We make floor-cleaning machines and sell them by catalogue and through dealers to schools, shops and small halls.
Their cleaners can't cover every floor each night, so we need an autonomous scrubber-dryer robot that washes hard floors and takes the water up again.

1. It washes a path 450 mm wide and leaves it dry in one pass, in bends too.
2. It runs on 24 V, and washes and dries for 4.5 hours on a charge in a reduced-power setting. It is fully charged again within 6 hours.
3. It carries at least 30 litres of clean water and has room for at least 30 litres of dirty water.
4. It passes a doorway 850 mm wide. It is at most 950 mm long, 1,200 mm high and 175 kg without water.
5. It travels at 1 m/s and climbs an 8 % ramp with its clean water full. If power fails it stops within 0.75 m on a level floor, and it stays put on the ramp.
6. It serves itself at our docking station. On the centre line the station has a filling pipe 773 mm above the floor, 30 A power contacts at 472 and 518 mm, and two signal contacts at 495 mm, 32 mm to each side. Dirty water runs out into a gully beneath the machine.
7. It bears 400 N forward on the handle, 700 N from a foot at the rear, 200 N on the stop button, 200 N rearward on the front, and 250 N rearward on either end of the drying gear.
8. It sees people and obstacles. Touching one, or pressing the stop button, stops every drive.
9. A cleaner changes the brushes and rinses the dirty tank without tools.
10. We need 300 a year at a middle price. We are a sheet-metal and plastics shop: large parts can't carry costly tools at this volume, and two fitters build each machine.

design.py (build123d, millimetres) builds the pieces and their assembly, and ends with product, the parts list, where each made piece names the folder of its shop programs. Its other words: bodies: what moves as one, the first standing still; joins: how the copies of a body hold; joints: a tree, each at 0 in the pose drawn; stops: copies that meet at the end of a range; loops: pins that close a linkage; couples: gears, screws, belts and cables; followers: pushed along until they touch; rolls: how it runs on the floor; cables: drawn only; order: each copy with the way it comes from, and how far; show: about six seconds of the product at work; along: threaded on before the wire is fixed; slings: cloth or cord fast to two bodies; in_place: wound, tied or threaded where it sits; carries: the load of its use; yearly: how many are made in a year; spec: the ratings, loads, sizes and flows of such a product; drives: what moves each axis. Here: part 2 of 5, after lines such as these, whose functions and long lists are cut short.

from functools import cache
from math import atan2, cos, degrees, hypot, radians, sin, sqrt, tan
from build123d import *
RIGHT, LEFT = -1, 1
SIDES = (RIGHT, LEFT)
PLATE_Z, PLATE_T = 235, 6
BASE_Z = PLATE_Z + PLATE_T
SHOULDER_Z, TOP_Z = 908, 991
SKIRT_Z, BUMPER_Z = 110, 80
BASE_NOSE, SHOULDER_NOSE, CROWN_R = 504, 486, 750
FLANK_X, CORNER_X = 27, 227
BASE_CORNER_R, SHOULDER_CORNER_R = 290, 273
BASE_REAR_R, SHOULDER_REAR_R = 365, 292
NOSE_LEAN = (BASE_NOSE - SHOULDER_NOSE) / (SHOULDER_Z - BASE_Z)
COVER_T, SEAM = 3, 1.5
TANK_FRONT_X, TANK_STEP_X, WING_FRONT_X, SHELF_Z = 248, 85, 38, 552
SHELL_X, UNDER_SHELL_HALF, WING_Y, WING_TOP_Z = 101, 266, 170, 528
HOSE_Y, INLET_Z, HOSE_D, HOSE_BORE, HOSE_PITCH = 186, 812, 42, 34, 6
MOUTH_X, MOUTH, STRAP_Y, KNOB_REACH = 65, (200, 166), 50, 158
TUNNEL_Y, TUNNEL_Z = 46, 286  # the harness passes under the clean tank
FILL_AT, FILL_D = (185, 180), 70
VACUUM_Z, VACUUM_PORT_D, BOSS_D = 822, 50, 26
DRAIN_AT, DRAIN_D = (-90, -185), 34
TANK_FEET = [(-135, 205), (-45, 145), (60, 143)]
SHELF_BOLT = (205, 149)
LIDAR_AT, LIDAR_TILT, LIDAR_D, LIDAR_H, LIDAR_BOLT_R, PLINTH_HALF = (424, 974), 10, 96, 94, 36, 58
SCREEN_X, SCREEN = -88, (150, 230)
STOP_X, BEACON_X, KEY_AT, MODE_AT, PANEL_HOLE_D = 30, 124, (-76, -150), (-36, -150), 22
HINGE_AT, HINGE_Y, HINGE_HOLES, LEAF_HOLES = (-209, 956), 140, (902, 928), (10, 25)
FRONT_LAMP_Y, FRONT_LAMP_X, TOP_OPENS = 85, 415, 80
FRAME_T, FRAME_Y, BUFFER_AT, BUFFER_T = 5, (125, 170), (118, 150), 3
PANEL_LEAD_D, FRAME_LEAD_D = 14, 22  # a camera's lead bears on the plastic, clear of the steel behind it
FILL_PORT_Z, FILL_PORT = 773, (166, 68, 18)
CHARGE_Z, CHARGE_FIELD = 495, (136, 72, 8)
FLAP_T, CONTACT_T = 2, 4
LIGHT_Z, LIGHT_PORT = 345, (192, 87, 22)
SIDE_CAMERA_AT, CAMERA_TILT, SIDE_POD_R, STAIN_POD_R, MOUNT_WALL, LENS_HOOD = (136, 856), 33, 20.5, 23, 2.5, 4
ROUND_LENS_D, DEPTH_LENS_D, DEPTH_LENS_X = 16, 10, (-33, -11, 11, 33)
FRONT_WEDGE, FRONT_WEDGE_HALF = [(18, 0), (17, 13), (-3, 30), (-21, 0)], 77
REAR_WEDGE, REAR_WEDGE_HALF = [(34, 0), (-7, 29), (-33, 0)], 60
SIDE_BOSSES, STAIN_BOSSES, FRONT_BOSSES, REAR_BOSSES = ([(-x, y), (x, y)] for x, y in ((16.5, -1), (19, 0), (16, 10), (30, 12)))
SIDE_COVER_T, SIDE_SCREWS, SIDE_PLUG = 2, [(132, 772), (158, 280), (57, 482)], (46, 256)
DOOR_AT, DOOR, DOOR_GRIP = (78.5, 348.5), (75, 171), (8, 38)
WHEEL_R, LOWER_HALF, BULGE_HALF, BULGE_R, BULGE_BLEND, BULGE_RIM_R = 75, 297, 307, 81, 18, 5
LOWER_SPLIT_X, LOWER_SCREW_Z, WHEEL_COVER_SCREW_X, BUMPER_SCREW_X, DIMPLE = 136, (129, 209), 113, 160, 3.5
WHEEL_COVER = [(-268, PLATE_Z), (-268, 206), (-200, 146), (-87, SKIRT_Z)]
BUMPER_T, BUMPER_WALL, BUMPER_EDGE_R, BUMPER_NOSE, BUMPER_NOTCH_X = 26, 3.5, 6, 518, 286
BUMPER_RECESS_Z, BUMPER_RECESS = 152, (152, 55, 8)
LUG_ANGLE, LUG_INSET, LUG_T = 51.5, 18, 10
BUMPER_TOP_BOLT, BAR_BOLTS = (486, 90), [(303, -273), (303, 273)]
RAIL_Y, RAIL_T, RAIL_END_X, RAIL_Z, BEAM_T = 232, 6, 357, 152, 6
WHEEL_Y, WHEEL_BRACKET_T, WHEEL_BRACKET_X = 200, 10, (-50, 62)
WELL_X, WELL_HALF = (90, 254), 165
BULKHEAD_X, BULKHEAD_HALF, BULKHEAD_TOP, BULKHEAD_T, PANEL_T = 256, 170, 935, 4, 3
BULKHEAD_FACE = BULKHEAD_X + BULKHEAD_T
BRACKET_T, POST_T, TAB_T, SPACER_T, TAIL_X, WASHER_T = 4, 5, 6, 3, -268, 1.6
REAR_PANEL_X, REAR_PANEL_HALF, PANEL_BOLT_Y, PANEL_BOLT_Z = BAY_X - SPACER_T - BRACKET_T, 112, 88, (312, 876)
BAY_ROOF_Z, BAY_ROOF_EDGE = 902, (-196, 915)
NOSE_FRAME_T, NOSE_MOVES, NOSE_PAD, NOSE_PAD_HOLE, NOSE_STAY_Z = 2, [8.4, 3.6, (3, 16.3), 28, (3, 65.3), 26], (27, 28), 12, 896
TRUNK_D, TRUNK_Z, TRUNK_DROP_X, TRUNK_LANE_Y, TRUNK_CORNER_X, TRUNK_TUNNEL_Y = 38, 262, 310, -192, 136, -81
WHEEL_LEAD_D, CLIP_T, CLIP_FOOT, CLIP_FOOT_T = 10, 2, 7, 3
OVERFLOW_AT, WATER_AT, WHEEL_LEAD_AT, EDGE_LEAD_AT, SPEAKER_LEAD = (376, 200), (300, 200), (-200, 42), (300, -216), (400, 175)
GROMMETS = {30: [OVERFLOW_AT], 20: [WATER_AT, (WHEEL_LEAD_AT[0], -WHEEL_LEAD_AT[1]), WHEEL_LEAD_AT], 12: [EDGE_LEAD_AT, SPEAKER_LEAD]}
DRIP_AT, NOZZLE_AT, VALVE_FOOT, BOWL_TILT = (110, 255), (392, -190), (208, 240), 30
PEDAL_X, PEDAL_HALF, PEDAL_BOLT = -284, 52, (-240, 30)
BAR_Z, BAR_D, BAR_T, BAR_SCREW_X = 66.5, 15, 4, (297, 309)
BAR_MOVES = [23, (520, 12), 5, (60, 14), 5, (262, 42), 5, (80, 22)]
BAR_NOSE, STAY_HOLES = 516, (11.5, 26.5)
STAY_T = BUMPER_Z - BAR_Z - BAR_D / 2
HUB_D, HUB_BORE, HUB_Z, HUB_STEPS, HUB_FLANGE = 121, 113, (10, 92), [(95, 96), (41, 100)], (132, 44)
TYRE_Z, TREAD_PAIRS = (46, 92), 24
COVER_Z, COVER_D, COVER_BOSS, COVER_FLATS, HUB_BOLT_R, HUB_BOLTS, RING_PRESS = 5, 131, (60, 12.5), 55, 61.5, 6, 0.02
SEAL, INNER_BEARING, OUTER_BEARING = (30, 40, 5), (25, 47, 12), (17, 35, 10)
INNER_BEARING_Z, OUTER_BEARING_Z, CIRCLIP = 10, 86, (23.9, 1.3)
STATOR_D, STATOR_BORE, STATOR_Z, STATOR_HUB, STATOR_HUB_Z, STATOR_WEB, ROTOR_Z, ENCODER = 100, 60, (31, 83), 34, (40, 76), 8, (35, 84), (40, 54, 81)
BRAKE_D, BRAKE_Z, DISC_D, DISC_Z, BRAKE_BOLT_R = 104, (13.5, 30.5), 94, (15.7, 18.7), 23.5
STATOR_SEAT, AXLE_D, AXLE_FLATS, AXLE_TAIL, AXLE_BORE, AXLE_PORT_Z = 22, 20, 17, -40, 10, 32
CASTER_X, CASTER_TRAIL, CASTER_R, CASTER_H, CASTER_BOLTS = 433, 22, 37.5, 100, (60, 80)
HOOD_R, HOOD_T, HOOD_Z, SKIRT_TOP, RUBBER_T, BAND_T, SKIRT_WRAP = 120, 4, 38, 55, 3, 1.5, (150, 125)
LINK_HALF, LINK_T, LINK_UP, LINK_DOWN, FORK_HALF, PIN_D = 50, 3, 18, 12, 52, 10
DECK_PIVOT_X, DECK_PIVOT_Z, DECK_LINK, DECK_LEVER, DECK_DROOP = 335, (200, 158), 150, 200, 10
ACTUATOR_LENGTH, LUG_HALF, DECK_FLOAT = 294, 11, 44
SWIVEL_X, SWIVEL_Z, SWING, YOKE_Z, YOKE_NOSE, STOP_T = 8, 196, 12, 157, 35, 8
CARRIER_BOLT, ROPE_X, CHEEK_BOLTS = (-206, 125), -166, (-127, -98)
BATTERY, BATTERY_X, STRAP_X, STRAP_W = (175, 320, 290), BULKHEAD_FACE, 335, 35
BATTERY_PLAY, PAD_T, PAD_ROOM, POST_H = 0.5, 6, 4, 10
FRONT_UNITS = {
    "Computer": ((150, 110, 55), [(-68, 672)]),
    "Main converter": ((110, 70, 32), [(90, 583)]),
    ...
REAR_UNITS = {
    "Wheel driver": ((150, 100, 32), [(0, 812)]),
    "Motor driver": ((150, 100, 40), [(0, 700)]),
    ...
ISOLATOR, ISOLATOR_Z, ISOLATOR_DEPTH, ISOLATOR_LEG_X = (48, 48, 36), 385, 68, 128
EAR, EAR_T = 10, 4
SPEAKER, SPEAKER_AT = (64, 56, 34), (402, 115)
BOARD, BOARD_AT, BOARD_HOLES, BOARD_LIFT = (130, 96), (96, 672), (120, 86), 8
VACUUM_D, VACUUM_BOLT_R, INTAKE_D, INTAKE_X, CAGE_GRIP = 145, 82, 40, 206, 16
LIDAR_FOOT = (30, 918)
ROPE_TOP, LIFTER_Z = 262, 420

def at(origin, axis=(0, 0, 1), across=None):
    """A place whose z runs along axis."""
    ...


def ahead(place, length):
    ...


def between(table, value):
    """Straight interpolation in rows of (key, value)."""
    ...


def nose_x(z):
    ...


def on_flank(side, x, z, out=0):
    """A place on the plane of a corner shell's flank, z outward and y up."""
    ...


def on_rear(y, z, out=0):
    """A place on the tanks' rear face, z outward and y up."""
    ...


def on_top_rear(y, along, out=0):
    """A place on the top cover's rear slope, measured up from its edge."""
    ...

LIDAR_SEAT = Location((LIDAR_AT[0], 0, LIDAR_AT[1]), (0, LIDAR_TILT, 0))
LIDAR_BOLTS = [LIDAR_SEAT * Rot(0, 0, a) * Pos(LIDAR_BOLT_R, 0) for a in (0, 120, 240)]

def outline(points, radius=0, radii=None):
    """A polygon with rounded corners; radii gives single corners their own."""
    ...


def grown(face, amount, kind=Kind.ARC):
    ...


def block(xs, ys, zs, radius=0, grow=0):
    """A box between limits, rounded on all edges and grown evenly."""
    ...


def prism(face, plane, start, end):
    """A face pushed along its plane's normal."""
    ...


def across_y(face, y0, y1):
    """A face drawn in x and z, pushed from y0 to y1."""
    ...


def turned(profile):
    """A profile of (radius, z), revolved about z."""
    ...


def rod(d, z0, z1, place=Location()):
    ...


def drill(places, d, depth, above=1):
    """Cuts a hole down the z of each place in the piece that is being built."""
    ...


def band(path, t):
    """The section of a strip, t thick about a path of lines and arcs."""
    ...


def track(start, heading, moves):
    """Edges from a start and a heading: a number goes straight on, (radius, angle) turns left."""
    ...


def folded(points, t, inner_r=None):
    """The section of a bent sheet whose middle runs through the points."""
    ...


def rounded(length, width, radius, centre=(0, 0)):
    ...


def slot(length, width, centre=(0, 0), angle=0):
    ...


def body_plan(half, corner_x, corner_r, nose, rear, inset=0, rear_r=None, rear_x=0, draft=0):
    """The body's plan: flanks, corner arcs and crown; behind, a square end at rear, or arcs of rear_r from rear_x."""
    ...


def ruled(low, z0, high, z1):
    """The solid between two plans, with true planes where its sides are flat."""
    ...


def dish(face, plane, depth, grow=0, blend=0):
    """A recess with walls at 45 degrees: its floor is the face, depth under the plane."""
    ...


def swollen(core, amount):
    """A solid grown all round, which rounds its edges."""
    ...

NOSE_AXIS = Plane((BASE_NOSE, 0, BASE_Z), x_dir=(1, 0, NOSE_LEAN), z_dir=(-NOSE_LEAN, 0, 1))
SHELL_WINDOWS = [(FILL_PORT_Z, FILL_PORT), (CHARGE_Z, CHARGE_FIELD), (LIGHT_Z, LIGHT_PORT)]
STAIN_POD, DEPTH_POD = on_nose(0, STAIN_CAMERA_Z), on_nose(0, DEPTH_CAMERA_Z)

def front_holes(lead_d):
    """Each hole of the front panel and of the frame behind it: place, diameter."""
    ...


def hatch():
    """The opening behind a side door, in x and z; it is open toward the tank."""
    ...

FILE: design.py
def bumper_hull(inset, z0, z1):
    rows = [(z, *(between([(BUMPER_Z, low), (PLATE_Z, high)], z) for low, high in ((CORNER_X + 5, CORNER_X), (BASE_CORNER_R + 10, BASE_CORNER_R), (BUMPER_NOSE, BASE_NOSE + 1)))) for z in (z0, z1)]
    return ruled(body_plan(LOWER_HALF, *rows[0][1:], SHELL_X, inset), z0, body_plan(LOWER_HALF, *rows[1][1:], SHELL_X, inset), z1)


@cache
def bumper_core():
    """The bumper, smaller all round by the radius of its edges."""
    inset = BUMPER_EDGE_R
    lean = (BUMPER_NOSE - BASE_NOSE - 1) / (PLATE_Z - BUMPER_Z)
    face = Plane((BUMPER_NOSE - lean * (BUMPER_RECESS_Z - BUMPER_Z), 0, BUMPER_RECESS_Z), x_dir=(0, 1, 0), z_dir=(1, 0, lean))
    notch = outline([(0, 0), (BUMPER_NOTCH_X + 8, 0), (BUMPER_NOTCH_X - 2, SKIRT_Z), (0, SKIRT_Z)], radii={2: 9})
    with BuildPart() as body:
        add(bumper_hull(inset, BUMPER_Z + inset, PLATE_Z - inset))
        add(bumper_hull(BUMPER_T - inset, BUMPER_Z - 5, PLATE_Z + 5), mode=Mode.SUBTRACT)
        split(bisect_by=Plane.YZ.offset(LOWER_SPLIT_X + 0.5 + inset), keep=Keep.TOP)
        add(across_y(grown(notch, inset), -BULGE_HALF, BULGE_HALF), mode=Mode.SUBTRACT)
        add(dish(rounded(*BUMPER_RECESS), face, 11, inset), mode=Mode.SUBTRACT)
    return body.solid()


@cache
def bumper_body(inset=0):
    return swollen(bumper_core(), BUMPER_EDGE_R - inset)


def bar_path(end_x=None):
    """The middle of the bumper bar's carrier, from its right end to its left."""
    tip = track((BAR_NOSE, 0), 90, BAR_MOVES)[-1] @ 1
    tail = [tip.X - end_x] if end_x else []
    return track((end_x or tip.X, -tip.Y), 0, tail + BAR_MOVES[:0:-1] + [2 * BAR_MOVES[0]] + BAR_MOVES[1:] + tail)


BAR_STAYS = [at(edge @ 0.5 + Vector(0, 0, BUMPER_Z), (0, 0, -1), (edge % 0.5).rotate(Axis.Z, 90)) for edge in (bar_path()[k] for k in (2, 6, 8, 12))]  # x points inward
BUMPER_SCREWS = [at((BUMPER_SCREW_X, s * (LOWER_HALF - BUMPER_T + BUMPER_WALL), z), (0, s, 0)) for s in SIDES for z in LOWER_SCREW_Z]
BUMPER_INSERTS = [Pos(BUMPER_TOP_BOLT[0], s * BUMPER_TOP_BOLT[1], PLATE_Z) for s in SIDES] + [at((x, y, BUMPER_Z), (0, 0, -1)) for x, y in BAR_BOLTS]
BUMPER_INSERTS += [stay * Pos(STAY_HOLES[k], 0) for stay, k in zip(BAR_STAYS, (1, 0, 0, 1))]


def bumper_holes():
    """Each drilled hole of the bumper: place, diameter, depth."""
    return [(ahead(p, BUMPER_T - BUMPER_WALL), 17, 7) for p in BUMPER_SCREWS] + [(p, 6.6, 7) for p in BUMPER_SCREWS] + [(p, 6, 7) for p in BUMPER_INSERTS]


def make_bumper():
    with BuildPart() as bumper:
        add(bumper_body())
        add(bumper_body(BUMPER_WALL), mode=Mode.SUBTRACT)
        add([rod(d, -depth, 1, p) for p, d, depth in bumper_holes()], mode=Mode.SUBTRACT)
    return bumper.part


# ---------------------------------------------------------------- fittings of the body


def crown(out):
    """The nose's crown as a cylinder, grown by out."""
    return rod(2 * (CROWN_R + out) / hypot(1, NOSE_LEAN), -100, 800, at((BASE_NOSE - CROWN_R, 0, BASE_Z), (-NOSE_LEAN, 0, 1), (0, 1, 0)))


def lens(reach):
    """The face of a round camera's mount, in the mount's own place."""
    return ahead(Rot(CAMERA_TILT, 0, 0), reach)


def wedge_face(profile):
    """The face of a depth camera's mount: the last side of its profile of (height, out)."""
    (a, b), (c, d) = profile[-2:]
    return at((0, (a + c) / 2, (b + d) / 2), (0, d - b, a - c), (1, 0, 0))


SIDE_LENS, STAIN_LENS = lens(22), lens(23)
NOSE_SEAT, FLAT_SEAT = STAIN_POD.inverse() * crown(0), block((-99, 99), (-99, 99), (-60, 0))


def pod_body(face, radius, inset=0):
    """A round camera's mount as a solid: from an egg-shaped foot to a rim, and by a conical hood to its tilted face."""
    knee = inset * tan(radians(22.5))
    rim, top = Plane(ahead(face, -LENS_HOOD - knee)), Plane(ahead(face, -inset))
    foot = Plane((0, ahead(face, -LENS_HOOD).position.Y, -1 - inset / 4))
    halves = [(0, 180, 1.8 * radius), (180, 360, radius * cos(radians(CAMERA_TILT)) + 1.2)]
    feet = [Edge.make_ellipse(radius + 0.8 - inset, reach - inset, foot, a, b) for a, b, reach in halves]
    rings = [[Edge.make_circle(r, plane, a, b) for a, b, _ in halves] for r, plane in ((radius - inset, rim), (radius - LENS_HOOD - knee, top))]
    return Solid.make_loft([Wire(edges) for edges in (feet, *rings)], ruled=True)


def wedge_body(profile, half, inset=0):
    """A depth camera's mount as a solid, with 2 degrees of draft on its ends."""
    (a, _), (b, c), (d, e), (f, _) = profile[0], profile[1], profile[-2], profile[-1]
    points = [(a + (a - b) * 8 / c, -8), *profile[1:-1], (f + (f - d) * 8 / e, -8)]
    side_view = grown(outline(points, radii={k: 4 for k in range(1, len(points) - 1)}), -inset)
    front_view = outline([(s * (half - inset - z * tan(radians(2))), z) for s, z in ((RIGHT, -9), (LEFT, -9), (LEFT, 40), (RIGHT, 40))])
    return prism(side_view, Plane.YZ, -half - 1, half + 1) & across_y(front_view, -60, 60)


SIDE_HOLES, STAIN_HOLES = [(SIDE_LENS, ROUND_LENS_D)], [(STAIN_LENS, ROUND_LENS_D)]
FRONT_HOLES, REAR_HOLES = ([(wedge_face(profile) * Pos(x, 0), DEPTH_LENS_D) for x in DEPTH_LENS_X] for profile in (FRONT_WEDGE, REAR_WEDGE))


def mount(outer, inner, seat, screws, *more, web=0):
    """A moulded shell with two screw bosses; a web runs each of them out into the wall."""
    with BuildPart() as bosses:
        with BuildSketch(Plane.XY.offset(40)):
            with Locations(*[(x + web / 2 * x / abs(x), y) for x, y in screws]):
                if web:
                    SlotOverall(7 + web, 7)
                else:
                    Circle(3.5)
        extrude(amount=-46, taper=1)
        add(outer, mode=Mode.INTERSECT)
    with BuildPart() as part:
        add([outer, *more])
        add(inner, mode=Mode.SUBTRACT)
        add(bosses.part)
        add(seat, mode=Mode.SUBTRACT)
        add([Pos(p) * turned([(0, -6), (1.25, -6), (1.1, 9), (0, 9)]) for p in screws], mode=Mode.SUBTRACT)
    return part.part


def drilled(moulding, holes):
    with BuildPart() as part:
        add(moulding)
        for place, d in holes:
            drill([place], d, MOUNT_WALL + 0.5)
    return part.part


def side_moulding():
    top = SHOULDER_Z - 1.5 - SIDE_CAMERA_AT[1]
    foot, face = (outline([(k - 24, top - k), (k - 24, k - 33), (24 - k, k - 33), (24 - k, top - k)], radii={1: 23.5 - k, 2: 23.5 - k}).face() for k in (0, 2))
    plate = prism(foot, Plane.XY, 0, 0.8) + ruled(foot, 0.8, face, MOUNT_WALL)
    return mount(pod_body(SIDE_LENS, SIDE_POD_R), pod_body(SIDE_LENS, SIDE_POD_R, MOUNT_WALL), FLAT_SEAT, SIDE_BOSSES, plate, web=6)


def stain_moulding():
    return mount(pod_body(STAIN_LENS, STAIN_POD_R), pod_body(STAIN_LENS, STAIN_POD_R, MOUNT_WALL), NOSE_SEAT, STAIN_BOSSES, web=6)


def front_moulding():
    return mount(wedge_body(FRONT_WEDGE, FRONT_WEDGE_HALF), wedge_body(FRONT_WEDGE, FRONT_WEDGE_HALF, MOUNT_WALL), NOSE_SEAT, FRONT_BOSSES)


def rear_moulding():
    return mount(wedge_body(REAR_WEDGE, REAR_WEDGE_HALF), wedge_body(REAR_WEDGE, REAR_WEDGE_HALF, MOUNT_WALL), FLAT_SEAT, REAR_BOSSES)


def make_side_camera_mount():
    return drilled(side_moulding(), SIDE_HOLES)


def make_stain_camera_mount():
    return drilled(stain_moulding(), STAIN_HOLES)


def make_front_camera_mount():
    return drilled(front_moulding(), FRONT_HOLES)


def make_rear_camera_mount():
    return drilled(rear_moulding(), REAR_HOLES)


def make_round_camera():
    """Its shoulder lies behind the mount's wall."""
    return turned([(0, -6), (9.5, -6), (9.5, 0), (ROUND_LENS_D / 2 - 0.2, 0), (ROUND_LENS_D / 2 - 0.2, MOUNT_WALL + 0.5), (5, MOUNT_WALL + 2), (0, MOUNT_WALL + 2.7)])


def make_depth_camera():
    with BuildPart() as camera:
        add([prism(rounded(90, 15, 6), Plane.XY, -9, 0), *[rod(DEPTH_LENS_D - 0.4, 0, MOUNT_WALL - 0.5, Pos(x, 0)) for x in DEPTH_LENS_X]])
    return camera.part


def in_window(z, depth):
    """A place in a window of the nose, facing forward."""
    return at((nose_x(z) - depth, 0, z), (1, 0, 0), (0, 1, 0))


def tray_room(z, size, depth, slope, grow=0):
    """The hollow of a tray in a window of the nose; its sides close in by slope for each millimetre of depth."""
    width, height, radius = size
    sections = [rounded(width - 2 * back, height - 2 * back, radius - back).face() for back in (MOUNT_WALL + slope * (depth + grow) - grow, MOUNT_WALL - slope * 2 - grow)]
    return in_window(z, depth) * ruled(sections[0], -grow, sections[1], depth + 2)


def tray_flange(z, size, room=0):
    flange = (5 if z == CHARGE_Z else 8) + room
    return rounded(size[0] + 2 * flange, size[1] + 2 * flange, size[2] + flange, (0, z))


def tray(z, size, depth, slope):
    """A moulded tray, flush with the crown, with a flange that is bonded inside the front panel."""
    width, height, radius = size
    with BuildPart() as part:
        add(prism(tray_flange(z, size), Plane.YZ, nose_x(z) - 30, nose_x(z) + 5))
        add(crown(-COVER_T - MOUNT_WALL), mode=Mode.SUBTRACT)
        add(tray_room(z, size, depth, slope, MOUNT_WALL))
        add(crown(-COVER_T), mode=Mode.INTERSECT)
        add((prism(rounded(width - 0.8, height - 0.8, radius - 0.4, (0, z)), Plane.YZ, nose_x(z) - 30, nose_x(z) + 5) & crown(-0.2)) - crown(-COVER_T - 1))
        add(tray_room(z, size, depth, slope), mode=Mode.SUBTRACT)
    return part.part


FILL_TRAY, LIGHT_TRAY, CHARGE_TRAY = (FILL_PORT_Z, FILL_PORT, 10, 0.2), (LIGHT_Z, LIGHT_PORT, 24, 0.6), (CHARGE_Z, CHARGE_FIELD, 6.5, 0.1)
FLAP, LAMP_FLOOR, PLATE_FLOOR = (in_window(z, depth) for z, _, depth, _ in (FILL_TRAY, LIGHT_TRAY, CHARGE_TRAY))
CUP_R, CUP_DEPTH, CUP_HOLE = 17, 14, 21.5  # the fill coupling sits in a cup behind the flap
CUP = [(0, 1), (CUP_R + 0.5, 1), (CUP_R, -CUP_DEPTH), (CUP_HOLE / 2, -CUP_DEPTH), (CUP_HOLE / 2 - 0.1, -CUP_DEPTH - MOUNT_WALL), (0, -CUP_DEPTH - MOUNT_WALL)]
COUPLING = ahead(FLAP, -CUP_DEPTH)
LAMP_SCREWS = [LAMP_FLOOR * Pos(s * 66, 0) for s in SIDES]
POWER_PLATES, SIGNAL_PLATES = [PLATE_FLOOR * Pos(0, s * 23) for s in SIDES], [PLATE_FLOOR * Pos(s * 32, 0) for s in SIDES]
POWER_PLATE, SIGNAL_PLATE, PLATE_SCREW_INSET = (120, 17), (56, 11), 12
PLATE_SCREWS = [p * Pos(s * (size[0] / 2 - PLATE_SCREW_INSET), 0, -MOUNT_WALL) * Rot(180, 0, 0) for places, size in ((POWER_PLATES, POWER_PLATE), (SIGNAL_PLATES, SIGNAL_PLATE)) for p in places for s in SIDES]
TERMINALS = [p * Rot(180, 0, 0) for p in POWER_PLATES]  # stud, sleeve and lug behind each power plate
SLEEVE, LUG_PALM, LUG_REACH = (5.3, 10, 4), 1.5, 24


def make_fill_port():
    with BuildPart() as port:
        add(tray(*FILL_TRAY))
        add(FLAP * turned([(0, -1), (CUP_R + MOUNT_WALL + 0.5, -1), (CUP_R + MOUNT_WALL, CUP[-1][1]), CUP[-1]]))
        add(FLAP * turned(CUP), mode=Mode.SUBTRACT)
    return port.part


def make_fill_flap():
    with BuildPart() as flap:
        with BuildSketch():
            RectangleRounded(FILL_PORT[0] - 12, FILL_PORT[1] - 12, FILL_PORT[2] - 6)
            for angle in (0, 90):
                SlotOverall(28, 2.5, rotation=angle, mode=Mode.SUBTRACT)  # slit for the pipe
        extrude(amount=FLAP_T)
    return flap.part


def make_light_housing():
    with BuildPart() as housing:
        add(tray(*LIGHT_TRAY))
        add([p * turned([(0, -1), (3.1, -1), (2.9, -7), (0, -7)]) for p in LAMP_SCREWS])
        add([p * turned([(0, 1), (1.1, 1), (1.2, -8), (0, -8)]) for p in LAMP_SCREWS], mode=Mode.SUBTRACT)
        drill([LAMP_FLOOR], 8, MOUNT_WALL + 1)
    return housing.part


def make_fill_light():
    with BuildPart() as lamp:
        add(prism(rounded(150, 46, 7), Plane.XY, 0, 4))
        drill([LAMP_FLOOR.inverse() * ahead(p, 4) for p in LAMP_SCREWS], 3.4, 5)
    return lamp.part

def make_charge_carrier():
    with BuildPart() as carrier:
        add(tray(*CHARGE_TRAY))
        drill(PLATE_SCREWS, 3.4, MOUNT_WALL + 1)
        drill(POWER_PLATES, SLEEVE[1] + 0.5, MOUNT_WALL + 1)
    return carrier.part


def contact_plate(size, stud=0):
    with BuildPart() as plate:
        with BuildSketch():
            RectangleRounded(*size, 2)
            with GridLocations(size[0] - 2 * PLATE_SCREW_INSET, 1, 2, 1):
                Circle(3 / 2, mode=Mode.SUBTRACT)
            if stud:
                Circle(stud / 2, mode=Mode.SUBTRACT)
        extrude(amount=CONTACT_T)
    return plate.part


def make_power_plate():
    return contact_plate(POWER_PLATE, 5)


def make_signal_plate():
    return contact_plate(SIGNAL_PLATE)


def make_cable_lug():
    barrel = at((0, 0, 4), (1, 0, 0))
    with BuildPart() as lug:
        add([prism(slot(22, 11, (5.5, 0)), Plane.XY, 0, LUG_PALM), rod(8, 10, LUG_REACH, barrel)])
        drill([Pos(0, 0, LUG_PALM)], SLEEVE[0], LUG_PALM + 1)
    return lug.part


def indicator(face):
    with BuildPart() as lamp:
        add(prism(face, Plane.XY, 0, 1.5))
        add(rod(11.8, -12, 0))
    return lamp.part


def make_front_indicator():
    return indicator(rounded(78, 20, 6))


def make_rear_indicator():
    return indicator(slot(62, 24))


def make_lidar_base():
    with BuildPart() as base:
        add(turned([(0, 0), (LIDAR_D / 2 - 1, 0), (LIDAR_D / 2 - 1, 10), (LIDAR_D / 2, 10), (LIDAR_D / 2, 17), (0, 17)]))
        drill([LIDAR_SEAT.inverse() * p * Rot(180, 0, 0) for p in LIDAR_BOLTS], 5, 10)
    return base.part


def make_lidar_window():
    return rod(LIDAR_D - 0.6, 17, LIDAR_H - 11)


def make_lidar_cap():
    return turned([(0, LIDAR_H - 11), (LIDAR_D / 2, LIDAR_H - 11), (LIDAR_D / 2, LIDAR_H - 1), (LIDAR_D / 2 - 1, LIDAR_H), (0, LIDAR_H)])


def panel_device(head, depth):
    """A 22 mm panel device: its head, as a profile from the panel up, on a threaded barrel."""
    return turned([(0, -depth), (10, -depth), (10, -14), (PANEL_HOLE_D / 2, -14), (PANEL_HOLE_D / 2, 0), *head])


def make_stop_button():
    return panel_device([(14.5, 0), (14.5, 2), (13, 3), (13, 5), (0, 5)], 42)


def make_stop_button_head():
    return turned([(0, 5), (10.5, 5), (10.5, 8), (15.5, 11.5), (15.5, 16), (13, 18), (0, 18.5)])


def make_beacon_base():
    return panel_device([(33, 0), (33, 1), (26, 5), (0, 5)], 24)


def make_beacon():
    return turned([(0, 5), (24.5, 5), (24.5, 41), (23, 43), (12, 45), (0, 45.5)])


def make_panel_switch():
    return panel_device([(12.5, 0), (12, 1.5), (8.5, 1.5), (8.5, 1), (0, 1)], 36)


def make_assist_button():
    return turned([(0, -20), (7, -20), (7, -12), (8, -12), (8, 0), (9, 0), (9, 1.5), (5, 1.5), (5, 5), (0, 5.5)])


def make_charge_socket():
    return turned([(0, -34), (20, -34), (20, 0), (24, 0), (24, 2), (19, 3), (0, 3)])


def make_screen():
    with BuildPart() as screen:
        add(prism(rounded(SCREEN[0] - 1, SCREEN[1] - 1, 8), Plane.XY, -COVER_T, 0))
        add(prism(rounded(SCREEN[0] + 12, SCREEN[1] + 16, 10), Plane.XY, -COVER_T - 3, -COVER_T))
        add(prism(rounded(SCREEN[0] - 10, SCREEN[1] - 10, 8), Plane.XY, -24, -COVER_T - 3))
    return screen.part


HINGE, LEAF_REACH = at((HINGE_AT[0], 0, HINGE_AT[1]), (0, 1, 0)), HINGE_AT[1] - HINGE_HOLES[0]


def make_hinge_leaf():
    """The fixed half of a torque hinge."""
    seat = on_rear(0, HINGE_HOLES[0])
    with BuildPart() as leaf:
        add(seat * block((-14, 14), (-6, LEAF_REACH - 7), (0, 3)))
        for s in SIDES:
            add([seat * block((s * 7, s * 14), (LEAF_REACH - 8, LEAF_REACH), (0, 3)), rod(10, s * 7, s * 14, HINGE)])
        add(rod(6, -14, 14, HINGE))
        drill([on_rear(0, z, 3) for z in HINGE_HOLES], 4.5, 4)
    return leaf.part


def make_hinge_flap():
    """The moving half of a torque hinge."""
    seat = on_top_rear(0, 0, -COVER_T - FRAME_T)
    with BuildPart() as flap:
        add([seat * block((4.5, 32), (-14, 14), (-4, 0)), seat * block((-1, 6), (-6.8, 6.8), (-4, -0.5)), rod(10, -6.8, 6.8, HINGE)])
        add((on_rear(0, HINGE_HOLES[0]) * block((-6, 6), (LEAF_REACH - 12, LEAF_REACH), (3, 6))).rotate(Axis(HINGE), TOP_OPENS))  # the lug that stops it on the leaf
        drill([ahead(HINGE, 15)], 6.06, 30)
        drill([seat * Pos(along, 0) for along in LEAF_HOLES], 4, 4)
    return flap.part


LID_SEAL_T, LID_GAP, LID_WALL, LID_H, LID_PLUG, LID_EDGE_R, LID_OVER = 6, 4, 4, 24, 26, 7, (27, 20)
LID_STOPS = [Pos(end * (MOUTH[0] / 2 + 14.5), s * STRAP_Y) for s in SIDES for end in SIDES]


@cache
def lid_body(inset=0):
    """The recovery lid: a hollow slab with a plug that locates it in the mouth."""
    with BuildPart() as lid:
        add(prism(rounded(*(size + 2 * (over - inset) for size, over in zip(MOUTH, LID_OVER)), 40 - inset), Plane.XY, inset, LID_H - inset))
        fillet(lid.edges().group_by(Axis.Z)[-1] + lid.edges().group_by(Axis.Z)[0], LID_EDGE_R - inset)
        add(prism(rounded(MOUTH[0] - 4 - 2 * inset, MOUTH[1] - 4 - 2 * inset, 28 - inset), Plane.XY, inset - LID_PLUG, inset))
        fillet(lid.edges().group_by(Axis.Z)[0], LID_EDGE_R - inset)
        fillet(lid.faces().filter_by(Plane.XY).sort_by(Axis.Z)[1].inner_wires()[0].edges(), 2 + inset)
    return lid.part


def make_recovery_lid():
    with BuildPart() as lid:
        add(lid_body())
        add(lid_body(LID_WALL), mode=Mode.SUBTRACT)
        drill([Pos(0, 0, LID_H)], 6, LID_WALL + 1)  # vent
        drill([p * Rot(180, 0, 0) for p in LID_STOPS], 4, LID_WALL + 1)
    return lid.part


def make_lid_seal():
    """Soft foam, which the straps squeeze by a third until the lid stands on its four stops."""
    with BuildPart() as seal:
        with BuildSketch():
            RectangleRounded(MOUTH[0] + 16, MOUTH[1] + 16, 38)
            RectangleRounded(MOUTH[0] - 4.6, MOUTH[1] - 4.6, 27.7, mode=Mode.SUBTRACT)  # stretched over the lid's plug
        extrude(amount=LID_SEAL_T)
    return seal.part


def make_lid_strap():
    """As it lies over the lid, from knob to knob."""
    low, high = RUBBER_T / 2, LID_GAP + LID_H + RUBBER_T / 2
    half = [(KNOB_REACH + 13, low), (KNOB_REACH - 13, low), (MOUTH[0] / 2 + LID_OVER[0] - 3.5, high)]
    with BuildPart() as strap:
        add(across_y(folded([(-x, z) for x, z in half] + half[::-1], RUBBER_T, LID_EDGE_R), -12.5, 12.5))
        drill([Pos(end * (KNOB_REACH - 0.5), 0, RUBBER_T) for end in SIDES], 8, RUBBER_T + 1)
    return strap.part


def make_strap_knob():
    return turned([(0, -10), (3, -10), (3, 0), (3.5, 0), (3.5, RUBBER_T), (5.4, RUBBER_T), (5.4, 4.5), (3, 6.5), (0, 6.5)])


def make_lid_stop():
    return turned([(0, -LID_GAP), (4.5, -LID_GAP), (5, 0), (2.1, 0), (2.1, LID_WALL), (2.6, LID_WALL), (1.5, LID_WALL + 3), (0, LID_WALL + 3)])


def make_cover_buffer():
    """A length of rubber channel on a leg of the cover's frame."""
    with BuildPart() as buffer:
        add(across_y(rounded(FRAME_T + 5, 12, 1.5, (0, 6)), -10, 10))
        add(block((-FRAME_T / 2, FRAME_T / 2), (-11, 11), (BUFFER_T, 13)), mode=Mode.SUBTRACT)
    return buffer.part


def make_fill_cap():
    """The hole in its knob lets air into the tank."""
    r = FILL_D / 2
    return turned([(1.5, 12), (8, 12), (8, 7), (r + 7, 5), (r + 7, 0), (r + 0.7, 0), (r + 0.7, -8), (r - 2, -12), (r - 5, -12), (r - 5, 1), (1.5, 1)])




def flat(face, t, holes=(), cuts=()):
    """A flat piece: an outline less openings and holes (diameter, places)."""
    with BuildPart() as plate:
        with BuildSketch():
            add(face)
            for cut in cuts:
                add(cut, mode=Mode.SUBTRACT)
            for d, places in holes:
                with Locations(*places):
                    Circle(d / 2, mode=Mode.SUBTRACT)
        extrude(amount=t)
    return plate.part


def upright(y, t):
    """Stands a flat piece, drawn in x and z, between y and t further from the middle."""
    return Location((0, y + t * (y > 0), 0), (90, 0, 0))


def crosswise(x):
    """Stands a flat piece, drawn in y and z, from x forward."""
    return Plane.YZ.offset(x).location


def box_outline(xs, ys, radius=0):
    return outline([(xs[0], ys[0]), (xs[1], ys[0]), (xs[1], ys[1]), (xs[0], ys[1])], radius)


def both(x, y):
    return [(x, s * y) for s in SIDES]


HOSE_FOOT_X = -199
SPEAKER_SCREWS = [(SPEAKER_AT[0] + s * (SPEAKER[0] + EAR) / 2, SPEAKER_AT[1]) for s in SIDES]
COVER_LUGS = [Location((FLANK_X, s * (LOWER_HALF - BASE_REAR_R), PLATE_Z - LUG_T), (0, 0, s * (90 + LUG_ANGLE))) * Pos(BASE_REAR_R - LUG_INSET, 0) for s in SIDES]
STRAP_BOLTS = both(STRAP_X, BATTERY[1] / 2 + 22)
TRUNK_CLIPS = [Location((x, TRUNK_LANE_Y, BASE_Z), (0, 0, 180)) for x in (190, 240)] + [Pos(-140, TRUNK_TUNNEL_Y, BASE_Z)]
LEAD_CLIPS = [at((x, s * WHEEL_LEAD_AT[1], PLATE_Z), (0, 0, -1), (s, 0, 0)) for s in SIDES for x in (-115, -80)]
TRUNK_CLIP_SCREWS, LEAD_CLIP_SCREWS = ([p * Pos(0, d / 2 + CLIP_FOOT, CLIP_FOOT_T) for p in places] for places, d in ((TRUNK_CLIPS, TRUNK_D), (LEAD_CLIPS, WHEEL_LEAD_D)))
BATTERY_STOP_X = BATTERY_X + BATTERY[0] + BATTERY_PLAY


def nose_path():
    """The middle of the nose frame's section, from its right edge to its left."""
    inset = COVER_T + NOSE_FRAME_T / 2
    roll, *wing = NOSE_MOVES
    tip = track((-inset, 0), 90, [(CROWN_R - inset, roll), *wing])[-1] @ 1
    return track((tip.X, -tip.Y), 0, [*wing[::-1], (CROWN_R - inset, 2 * roll), *wing])


NOSE_HALF = (nose_path()[-1] @ 1).Y - NOSE_FRAME_T / 2
NOSE_FEET, NOSE_PERCHES = ([Pos(x + NOSE_PAD_HOLE, s * (NOSE_HALF - NOSE_PAD[1] / 2), z) for s in SIDES] for x, z in ((BATTERY_STOP_X + BRACKET_T, BASE_Z), (BULKHEAD_FACE, NOSE_STAY_Z - TAB_T)))


def in_plan(places):
    return [(p.position.X, p.position.Y) for p in places]


def make_frame_plate():
    plan = body_plan(LOWER_HALF, CORNER_X, BASE_CORNER_R, BASE_NOSE + 1, TAIL_X, 4, BASE_REAR_R, FLANK_X)
    cuts = [box_outline(WELL_X, (-WELL_HALF, WELL_HALF), 20), slot(82, 48, (DRAIN_AT[0], DRAIN_AT[1] + 17), 90)]
    cuts += [slot(100, 54, (HOSE_FOOT_X - 17, s * (HOSE_Y + 15)), -s * 42) for s in SIDES]
    holes = [(6.6, [p for x, y in TANK_FEET for p in both(x, y)] + in_plan(NOSE_FEET)), (5.5, both(*BUMPER_TOP_BOLT)), (40, [(ROPE_X, 0)]), (34, [(SWIVEL_X, 0)]), (24, [DRIP_AT]), (HOSE_D - 1.5, [EXHAUST_FOOT])]
    holes += [(6, STRAP_BOLTS + both(*PEDAL_BOLT) + [VALVE_FOOT]), (G_HALF, [NOZZLE_AT]), (4, SPEAKER_SCREWS), (5, in_plan(COVER_LUGS + TRUNK_CLIP_SCREWS + LEAD_CLIP_SCREWS)), *GROMMETS.items()]
    return flat(plan, PLATE_T, holes, cuts)


def make_rail():
    """The deck lever's pin goes in through its hole."""
    with BuildSketch() as side_view:
        add(outline([(-110, PLATE_Z), (-110, 185), (-70, RAIL_Z), (RAIL_END_X, RAIL_Z), (RAIL_END_X, PLATE_Z)], radii={1: 10, 2: 20}))
        with Locations(LEVER_PIN):
            Circle(24)
    return flat(side_view.sketch, RAIL_T, [(18, [LEVER_PIN])])


def make_wheel_bracket():
    (rear, front), foot = WHEEL_BRACKET_X, WHEEL_R - 27
    side_view = outline([(rear, PLATE_Z), (rear, RAIL_Z), (-28, foot), (28, foot), (-rear, RAIL_Z), (front, SWIVEL_Z - 10), (front, PLATE_Z)], radii={2: 20, 3: 20})
    with BuildSketch() as axle_seat:
        with Locations((0, WHEEL_R)):
            Circle(AXLE_D / 2 + 0.25)
            Rectangle(AXLE_FLATS + 0.4, 2 * AXLE_D, mode=Mode.INTERSECT)
    return flat(side_view, WHEEL_BRACKET_T, cuts=[axle_seat.sketch])


SWING_STOP_X = SWIVEL_X + YOKE_NOSE * cos(radians(SWING)) + (FORK_HALF + BRACKET_T) * sin(radians(SWING))


def make_swivel_beam():
    half = [(SWIVEL_X - 32, WHEEL_Y - WHEEL_BRACKET_T), (SWIVEL_X + 42, WHEEL_Y - WHEEL_BRACKET_T), (SWIVEL_X + 42, 110), (SWIVEL_X + 58, 72)]
    return flat(outline(half + [(x, -y) for x, y in half[::-1]]), BEAM_T, [(30.4, [(SWIVEL_X, 0)])])


def make_swing_stop():
    """The yoke's front corners meet it at each end of the swing."""
    return flat(box_outline((-FORK_HALF - 14, FORK_HALF + 14), (YOKE_Z - 13, SWIVEL_Z)), STOP_T)


def make_link_beam():
    half = RAIL_Y - RAIL_T
    return flat(box_outline((-half, half), (146, PLATE_Z)), BEAM_T)


def make_link_cheek():
    side_view = outline([(DECK_PIVOT_X - 14, 146), (RAIL_END_X - BEAM_T, 146), (RAIL_END_X - BEAM_T, PLATE_Z), (DECK_PIVOT_X - 14, PLATE_Z)], radii={0: 10})
    return flat(side_view, BRACKET_T, [(PIN_D, [(DECK_PIVOT_X, z) for z in DECK_PIVOT_Z])])


CASTER_HOLES = [(CASTER_X + a * CASTER_BOLTS[0] / 2, b * CASTER_BOLTS[1] / 2) for a in SIDES for b in SIDES]


def make_caster_bracket():
    half, z = 76, CASTER_H + BRACKET_T / 2
    with BuildPart() as bracket:
        add(prism(folded([(-half, PLATE_Z), (-half, z), (half, z), (half, PLATE_Z)], BRACKET_T), Plane.YZ, CASTER_X - 40, CASTER_X + 40))
        drill([Pos(x, y, CASTER_H + BRACKET_T) for x, y in CASTER_HOLES], 9, 6)
    return bracket.part


def make_cover_tab():
    side_view = outline([(-14, PLATE_Z), (-14, LOWER_SCREW_Z[0] - 12), (14, LOWER_SCREW_Z[0] - 12), (14, PLATE_Z)], radii={1: 6, 2: 6})
    return flat(side_view, TAB_T, [(6, [(0, z) for z in LOWER_SCREW_Z])])


def make_cover_lug():
    """Welded inside the tail of a wheel cover, and screwed up to the frame plate."""
    with BuildSketch() as plan:
        with Locations((LUG_INSET - BASE_REAR_R, 0)):
            Circle(BASE_REAR_R - COVER_T)
        add(rounded(60, 26, 5, (20, 0)), mode=Mode.INTERSECT)
    return flat(plan.sketch, LUG_T, [(5.5, [(0, 0)])])


def make_tail_rail():
    notch = box_outline((-PEDAL_HALF - 1, PEDAL_HALF + 1), (PLATE_Z - BRACKET_T - 0.5, PLATE_Z + 5))
    return flat(box_outline((-139, 139), (WHEEL_COVER[1][1], PLATE_Z)), PANEL_T, cuts=[notch])


def make_pedal():
    z, x = PLATE_Z - BRACKET_T / 2, PEDAL_X + BRACKET_T / 2
    with BuildPart() as pedal:
        add(across_y(folded([(PEDAL_BOLT[0] + 12, z), (x, z), (x, 215)], BRACKET_T), -PEDAL_HALF, PEDAL_HALF))
        drill([Pos(x, y, PLATE_Z) for x, y in both(*PEDAL_BOLT)], 6.6, 6)
    return pedal.part


def on_bulkhead(y, z, out=0):
    return at((BULKHEAD_FACE + out, y, z), (1, 0, 0), (0, 1, 0))


def on_rear_panel(y, z, out=0):
    return at((REAR_PANEL_X - out, y, z), (-1, 0, 0), (0, -1, 0))


def unit_ears(units):
    return [(y + s * (size[0] + EAR) / 2, z) for size, places in units.values() for y, z in places for s in SIDES]


BOARD_POSTS = [(BOARD_AT[0] + a * BOARD_HOLES[0] / 2, BOARD_AT[1] + b * BOARD_HOLES[1] / 2) for a in SIDES for b in SIDES]
VACUUM_EARS = (30, 150, 270)
VACUUM_BOLTS = [(VACUUM_BOLT_R * cos(radians(a)), VACUUM_Z + VACUUM_BOLT_R * sin(radians(a))) for a in VACUUM_EARS]
LIDAR_FEET = [(s * LIDAR_FOOT[0], LIDAR_FOOT[1]) for s in SIDES]
LIFTER_EARS = [(-31, LIFTER_Z), (76, LIFTER_Z)]
PANEL_BOLTS = [(s * PANEL_BOLT_Y, z) for z in PANEL_BOLT_Z for s in SIDES]


def make_bulkhead():
    x, y = BULKHEAD_X + BULKHEAD_T / 2, BULKHEAD_HALF - BULKHEAD_T / 2
    with BuildPart() as bulkhead:
        add(prism(folded([(x + 27, -y), (x, -y), (x, y), (x + 27, y)], BULKHEAD_T), Plane.XY, BASE_Z, BULKHEAD_TOP))
        for d, places in ((4, unit_ears(FRONT_UNITS) + VACUUM_BOLTS + LIDAR_FEET), (4.2, BOARD_POSTS), (66, [(0, VACUUM_Z)])):
            drill([on_bulkhead(*p) for p in places], d, 5)
    return bulkhead.part


def make_shelf():
    posts = [on_flank(LEFT, x, SHELF_Z, -COVER_T - POST_T - 0.1).position for x in (100, 170)]
    half = [(p.X, p.Y) for p in posts] + [(BULKHEAD_X, BULKHEAD_HALF - 2 * BULKHEAD_T)]
    return flat(outline(half + [(x, -y) for x, y in half[::-1]]), BRACKET_T, [(6.6, both(*SHELF_BOLT))])


def deck_point(radius, z):
    """A point of a lifting link whose frame pivot is at the height z, with the deck down."""
    return DECK_PIVOT_X - radius * cos(radians(DECK_DROOP)), z - radius * sin(radians(DECK_DROOP))


LEVER_PIN = deck_point(DECK_LEVER, DECK_PIVOT_Z[0])
ANCHOR_PIN = (LEVER_PIN[0], LEVER_PIN[1] + ACTUATOR_LENGTH)


def make_lift_hanger():
    """The lifted deck hangs at the foot of the slot; at work the pin floats in its middle."""
    x, z = ANCHOR_PIN
    top, width = SHELF_Z - BRACKET_T, PIN_D + 0.4
    side_view = outline([(x - 16, top), (x - 16, z - 13), (x + 18, z - 13), (BULKHEAD_X, 515), (BULKHEAD_X, top)], radii={1: 10, 2: 10})
    return flat(side_view, BRACKET_T, cuts=[slot(DECK_FLOAT + PIN_D, width, (x, z + DECK_FLOAT / 2), 90)])


DOOR_MAGNETS = [(DOOR_AT[0], DOOR_AT[1] + s * 71) for s in SIDES]
ISOLATOR_SEAT = on_flank(RIGHT, DOOR_AT[0], ISOLATOR_Z, -ISOLATOR_DEPTH)
ISOLATOR_EARS = [Pos(s * (ISOLATOR[0] + EAR) / 2, 0) for s in SIDES]


def make_side_post():
    foot = BASE_Z + 0.2
    side_view = outline([(42, foot), (170, foot), (170, 760), (140, 788), (110, 788), (110, 498), (42, 498)], radii={2: 10, 3: 10, 4: 6, 5: 15, 6: 6})
    return flat(side_view, POST_T, [(5, SIDE_SCREWS)], [hatch()])


def make_isolator_bracket():
    """Welded behind the right side post, so that the isolator faces the door. Drawn about the isolator's seat."""
    t, leg = BRACKET_T, ISOLATOR_LEG_X - DOOR_AT[0]
    with BuildPart() as bracket:
        add(across_y(folded([(-ISOLATOR[0] / 2 - EAR - 2, -t / 2), (leg, -t / 2), (leg, ISOLATOR_DEPTH - COVER_T - POST_T)], t), -ISOLATOR[1] / 2, ISOLATOR[1] / 2))
        drill(ISOLATOR_EARS, 4, t + 1)
    return bracket.part


def make_rear_panel():
    """Its top is bent back as a roof over the units: what is spilt runs forward, and down between panel and tanks."""
    x = REAR_PANEL_X + BRACKET_T / 2
    with BuildPart() as panel:
        add(across_y(folded([(x, BASE_Z), (x, BAY_ROOF_Z), BAY_ROOF_EDGE], BRACKET_T), -REAR_PANEL_HALF, REAR_PANEL_HALF))
        add(prism(box_outline((-2 * REAR_PANEL_HALF, 2 - TUNNEL_Y), (PLATE_Z - 10, TUNNEL_Z), 8), Plane.YZ, x - 5, x + 5), mode=Mode.SUBTRACT)
        for d, places in ((4, unit_ears(REAR_UNITS) + LIFTER_EARS), (6.6, PANEL_BOLTS)):
            drill([on_rear_panel(*p) for p in places], d, BRACKET_T + 1)
    return panel.part


def make_nose_frame():
    """Front panel and corner shells are bonded to it; it carries the front cameras and takes the push of the dock."""
    with BuildPart() as frame:
        add(prism(band(nose_path(), NOSE_FRAME_T), NOSE_AXIS, 2.5, SHOULDER_Z - BASE_Z - 3))
        add([prism(tray_flange(z, size, 0.6), Plane.YZ, nose_x(z) - 20, BASE_NOSE) for z, size in SHELL_WINDOWS], mode=Mode.SUBTRACT)
        add([rod(d, -COVER_T - NOSE_FRAME_T - 2, 0, p) for p, d in front_holes(FRAME_LEAD_D)], mode=Mode.SUBTRACT)
    return frame.part


def nose_strip(length, t, hole):
    """About its screw hole; its rear end butts on the chassis."""
    return flat(box_outline((-NOSE_PAD_HOLE, length - NOSE_PAD_HOLE), (-NOSE_PAD[1] / 2, NOSE_PAD[1] / 2)), t, [(hole, [(0, 0)])])


def make_nose_pad():
    """Two are the nose frame's feet; two on the bulkhead carry its stays."""
    return nose_strip(NOSE_PAD[0], TAB_T, 6)


def make_nose_stay():
    return nose_strip(194, BRACKET_T, 6.6)


def make_lidar_bracket():
    x = BULKHEAD_FACE + POST_T / 2
    seat = [(p.X, p.Z) for p in (Plane(LIDAR_SEAT).from_local_coords((along, 0, -COVER_T - POST_T / 2)) for along in (-52, 46))]
    with BuildPart() as bracket:
        add(across_y(folded([(x, LIDAR_FOOT[1] - 14), (x, 948), *seat], POST_T), -46, 46))
        drill([on_bulkhead(*p, POST_T) for p in LIDAR_FEET], 4.5, POST_T + 1)
        drill([ahead(p, -COVER_T) for p in LIDAR_BOLTS], 5.5, POST_T + 1)
        drill([ahead(LIDAR_SEAT, -COVER_T)], 22, POST_T + 1)
    return bracket.part


def strap_corners():
    """The middle of the battery strap's section, in y and z."""
    y, top, foot = (BATTERY[1] + PANEL_T) / 2 + BATTERY_PLAY, BASE_Z + BATTERY[2] + PAD_ROOM + PANEL_T / 2, BASE_Z + PANEL_T / 2
    return [(-y - 29, foot), (-y, foot), (-y, top), (y, top), (y, foot), (y + 29, foot)]


def make_battery_strap():
    """Flat bar; its top presses a foam pad onto the battery."""
    with BuildPart() as strap:
        add(prism(folded(strap_corners(), PANEL_T), Plane.YZ, STRAP_X - STRAP_W / 2, STRAP_X + STRAP_W / 2))
        drill([Pos(x, y, BASE_Z + PANEL_T) for x, y in STRAP_BOLTS], 6.6, 4)
    return strap.part


def make_battery_stop():
    return flat(box_outline((-NOSE_HALF, NOSE_HALF), (0, 12)), BRACKET_T)


def make_battery_pad():
    return flat(rounded(34, BATTERY[1] - 30, 3), PAD_T)


BAR_HALF = -(bar_path()[0] @ 0).Y
BAR_SEATS = [at((sum(BAR_SCREW_X) / 2, s * (BAR_HALF - BAR_T / 2), BAR_Z), (0, s, 0), (1, 0, 0)) for s in SIDES]
BAR_SCREWS = [p * Pos(s * (BAR_SCREW_X[1] - BAR_SCREW_X[0]) / 2, 0, BAR_T) for p in BAR_SEATS for s in SIDES]


def make_bumper_bar():
    with BuildPart() as bar:
        add(prism(band(bar_path(BUMPER_NOTCH_X + 1), BAR_T), Plane.XY, BAR_Z - BAR_D / 2, BAR_Z + BAR_D / 2))
        add([p * prism(slot(7, 4.5, angle=90), Plane.XY, -BAR_T - 1, 1) for p in BAR_SCREWS], mode=Mode.SUBTRACT)
    return bar.part


def make_safety_edge():
    """The pressure-sensitive rubber profile on the bar."""
    path = bar_path()
    with BuildPart() as edge:
        with BuildSketch(Plane(path[0] @ 0, x_dir=(0, -1, 0), z_dir=(1, 0, 0))):
            add(outline([(BAR_T / 2, -BAR_D / 2), (12.5, -BAR_D / 2), (12.5, BAR_D / 2), (BAR_T / 2, BAR_D / 2)], radii={1: 7, 2: 7}))
        sweep(path=Wire(path))
    return edge.part


def make_bar_bracket():
    """Drawn about the bar's seat: x along the bar, y up, z outward."""
    top, insert, t = BUMPER_Z - BAR_Z, BAR_BOLTS[1][1] - BAR_HALF + BAR_T / 2, BRACKET_T
    with BuildPart() as bracket:
        add(prism(folded([(-BAR_D / 2, -t / 2), (top - t / 2, -t / 2), (top - t / 2, insert - 8)], t), Plane.YZ, -15, 15))
        drill([Pos(s * (BAR_SCREW_X[1] - BAR_SCREW_X[0]) / 2, 0) for s in SIDES], 4, t + 1)
        drill([at((0, top, insert), (0, 1, 0))], 5.5, t + 1)
    return bracket.part


def make_bar_stay():
    """Welded onto the bar's top edge; the stays at the nose use the near hole, those at the corners the far one."""
    return flat(outline([(-1.5, -11), (STAY_HOLES[1] + 9, -11), (STAY_HOLES[1] + 9, 11), (-1.5, 11)], radii={1: 6, 2: 6}), STAY_T, [(6.2, [(x, 0) for x in STAY_HOLES])])


# ---------------------------------------------------------------- drive wheel, about its axis

HUB_BOLT_PLACES = [Rot(0, 0, k * 360 / HUB_BOLTS) * Pos(HUB_BOLT_R, 0) for k in range(HUB_BOLTS)]

HUB_SCREW_HOLES = [p * Location((0, 0, HUB_Z[0]), (180, 0, 0)) for p in HUB_BOLT_PLACES]
AXLE_END = OUTER_BEARING_Z + OUTER_BEARING[2]
AXLE_SEATS = [(OUTER_BEARING[0] + 0.01, OUTER_BEARING_Z), (STATOR_SEAT + 0.03, STATOR_HUB_Z[0]), (INNER_BEARING[0] + 0.01, INNER_BEARING_Z), (SEAL[0], 0)]  # the stator's is knurled, the others are ground
CIRCLIP_Z = INNER_BEARING_Z + INNER_BEARING[2]
BRAKE_BOLTS = [Rot(0, 0, a) * Pos(BRAKE_BOLT_R, 0, STATOR_HUB_Z[0]) for a in (60, 180, 300)]


def steps(seats, end, lead=0.5):
    """A stepped profile (radius, z) from the free end: each seat is (diameter, z of its shoulder), and begins with a chamfer."""
    points, z, way = [], end, 1 if seats[0][1] > end else -1
    for d, to in seats:
        inward = lead if len(seats) > 1 and seats[1][0] < seats[0][0] else -lead
        points += [(d / 2 + inward, z), (d / 2, z + way * lead), (d / 2, to)]
        z = to
    return points


def bore_steps(seats, end, lead=0.5):
    """The same for a bore, from its mouth."""
    points, z, way = [], end, 1 if seats[0][1] > end else -1
    for d, to in seats:
        points += [(d / 2 + lead, z), (d / 2, z + way * lead), (d / 2, to)]
        z = to
    return points


AXLE_OUT, AXLE_IN = steps(AXLE_SEATS, AXLE_END), steps([(AXLE_D, 0)], AXLE_TAIL, 1)
AXLE_BORE_END, AXLE_PORT, AXLE_THREAD = AXLE_PORT_Z + 5, at((INNER_BEARING[0] / 2, 0, AXLE_PORT_Z), (1, 0, 0)), (1.5, -4)  # the thread's pitch and end


def make_axle():
    with BuildPart() as axle:
        add(turned([(0, AXLE_END), *AXLE_OUT, *AXLE_IN[::-1], (AXLE_BORE / 2, AXLE_TAIL), (AXLE_BORE / 2, AXLE_BORE_END), (0, AXLE_BORE_END + 1.8)]))
        add([block((s * AXLE_FLATS / 2, s * AXLE_D), (-AXLE_D, AXLE_D), (AXLE_TAIL - 1, 0)) for s in SIDES], mode=Mode.SUBTRACT)
        add(ring(CIRCLIP[0], SEAL[0], CIRCLIP_Z, CIRCLIP_Z + CIRCLIP[1]), mode=Mode.SUBTRACT)
        drill([AXLE_PORT], AXLE_BORE - 1, INNER_BEARING[0] / 2)
    return axle.part


SHELL_OUT = steps([(HUB_STEPS[1][0], HUB_STEPS[0][1]), (HUB_STEPS[0][0], HUB_Z[1]), (HUB_D, HUB_FLANGE[1]), (HUB_FLANGE[0], HUB_Z[0])], HUB_STEPS[1][1], 1.5)
SHELL_IN = bore_steps([(HUB_BORE, ROTOR_Z[1]), (ENCODER[1], OUTER_BEARING_Z), (OUTER_BEARING[1] - RING_PRESS, AXLE_END), (28, AXLE_END + 1.5)], HUB_Z[0])


def make_hub_shell():
    with BuildPart() as shell:
        add(turned([(0, HUB_STEPS[1][1]), *SHELL_OUT, *SHELL_IN, (0, AXLE_END + 1.5)]))
        drill(HUB_SCREW_HOLES, 4, 9)
        drill(HUB_SCREW_HOLES, 3.3, 12)
    return shell.part


COVER_TOP = INNER_BEARING_Z + INNER_BEARING[2]
COVER_OUT = steps([COVER_BOSS, (HUB_BORE - 0.06, HUB_Z[0]), (COVER_D, COVER_Z)], COVER_TOP)
COVER_IN = bore_steps([(INNER_BEARING[1] - RING_PRESS, INNER_BEARING_Z), (SEAL[1], COVER_Z)], COVER_TOP)


def make_hub_cover():
    """Two flats on its boss drive the brake disc."""
    with BuildPart() as cover:
        add(turned(COVER_OUT + COVER_IN[::-1]))
        add([block((s * COVER_FLATS / 2, s * COVER_BOSS[0]), (-20, 20), (BRAKE_Z[0], COVER_TOP + 1)) for s in SIDES], mode=Mode.SUBTRACT)
        drill([ahead(p, HUB_Z[0]) for p in HUB_BOLT_PLACES], 4.5, 7, 0)
    return cover.part


def ring(bore, d, z0, z1):
    return turned([(bore / 2, z0), (d / 2, z0), (d / 2, z1), (bore / 2, z1)])


def make_stator():
    """A 44 mm stack between its end windings: 10 N m is 14.5 kPa of shear in the air gap."""
    (z0, z1), (foot, top), seat, hub, bore, rim = STATOR_Z, STATOR_HUB_Z, STATOR_SEAT / 2, STATOR_HUB / 2, STATOR_BORE / 2, STATOR_D / 2
    with BuildPart() as stator:
        add(turned([(seat, foot), (bore, foot), (bore, z0), (rim, z0), (rim, z1), (bore, z1), (bore, foot + STATOR_WEB), (hub, foot + STATOR_WEB), (hub, top), (seat, top)]))
        with Locations((0, 0, (z0 + z1) / 2)), PolarLocations(rim, 27):
            Box(10, 2, z1 - z0, mode=Mode.SUBTRACT)
        drill([ahead(p, STATOR_WEB) for p in BRAKE_BOLTS], 4.5, STATOR_WEB)
    return stator.part


def make_rotor():
    return ring(STATOR_D + 1, HUB_BORE - 0.04, *ROTOR_Z)


def make_brake():
    """Springs clamp the disc unless the coil is fed; it is drawn released. Its spigot is screwed to the stator's hub."""
    (z0, z1), r, bore, spigot, top = BRAKE_Z, BRAKE_D / 2, COVER_BOSS[0] / 2 + 1, STATOR_BORE / 2 - 0.05, STATOR_HUB_Z[0]
    with BuildPart() as brake:
        add(turned([(bore, z0), (r, z0), (r, z1), (spigot, z1), (spigot, top), (18, top), (18, CIRCLIP_Z + 3), (bore, CIRCLIP_Z + 3)]))
        add(rod(DISC_D + 2, DISC_Z[0] - 0.2, DISC_Z[1] + 0.2), mode=Mode.SUBTRACT)
        add(block((0, STATOR_BORE / 2), (-5, 5), (z1, top)), mode=Mode.SUBTRACT)  # the motor's leads pass here
        drill(BRAKE_BOLTS, 4, 10)
    return brake.part


def make_brake_disc():
    with BuildSketch() as seat:
        Circle(COVER_BOSS[0] / 2 + 0.1)
        Rectangle(COVER_FLATS + 0.15, DISC_D, mode=Mode.INTERSECT)
    with BuildPart() as disc:
        add(rod(DISC_D, *DISC_Z))
        add(prism(seat.sketch, Plane.XY, *BRAKE_Z), mode=Mode.SUBTRACT)
    return disc.part


def make_encoder_ring():
    return ring(ENCODER[0], ENCODER[1] - 0.04, ENCODER[2], OUTER_BEARING_Z)


def make_encoder_head():
    return block((STATOR_SEAT / 2 + 1, ENCODER[1] / 2), (-8, 8), (STATOR_HUB_Z[1], ENCODER[2] - 1))


def make_tyre():
    r, (z0, z1) = WHEEL_R, TYRE_Z
    with BuildPart() as tyre:
        with BuildSketch(Plane.XZ):
            add(outline([(HUB_D / 2 + 0.02, z0), (r, z0), (r, z1), (HUB_D / 2 + 0.02, z1)], radii={1: 5, 2: 5}))
        revolve(axis=Axis.Z)
        for lean in SIDES:
            add([Rot(0, 0, k * 360 / TREAD_PAIRS + lean * 0.4) * Location((r, 0, (z0 + z1) / 2), (lean * 33, 0, 0)) * block((-2.4, 2), (-0.8, 0.8), (-24, 24)) for k in range(TREAD_PAIRS)], mode=Mode.SUBTRACT)
    return tyre.part


def make_inner_ring(bore, d, width):
    return ring(bore, bore + 0.32 * (d - bore), 0, width)


def make_outer_ring(bore, d, width):
    return ring(bore + 0.32 * (d - bore) + 0.2, d, 0, width)


def make_circlip():
    r = CIRCLIP[0] / 2
    with BuildPart() as clip:
        with BuildSketch():
            with Locations((-0.5, 0)):
                Circle(r + 2.5)
            with Locations((r + 2, 0)):
                RectangleRounded(4.8, 9, 1.5)
            Circle(r, mode=Mode.SUBTRACT)
            with Locations((r + 2.5, 0)):
                Rectangle(8, 1.5, mode=Mode.SUBTRACT)
            with Locations(*both(r + 2.2, 2.6)):
                Circle(1, mode=Mode.SUBTRACT)
        extrude(amount=1.2)
    return clip.part


def make_shaft_seal():
    bore, d, width = SEAL
    return turned([(bore / 2, 0), (d / 2, 0), (d / 2, width), (d / 2 - 1.2, width), (d / 2 - 1.2, 1.2), (bore / 2 + 1.2, 1.2), (bore / 2 + 1.2, width - 1), (bore / 2, width - 1)])
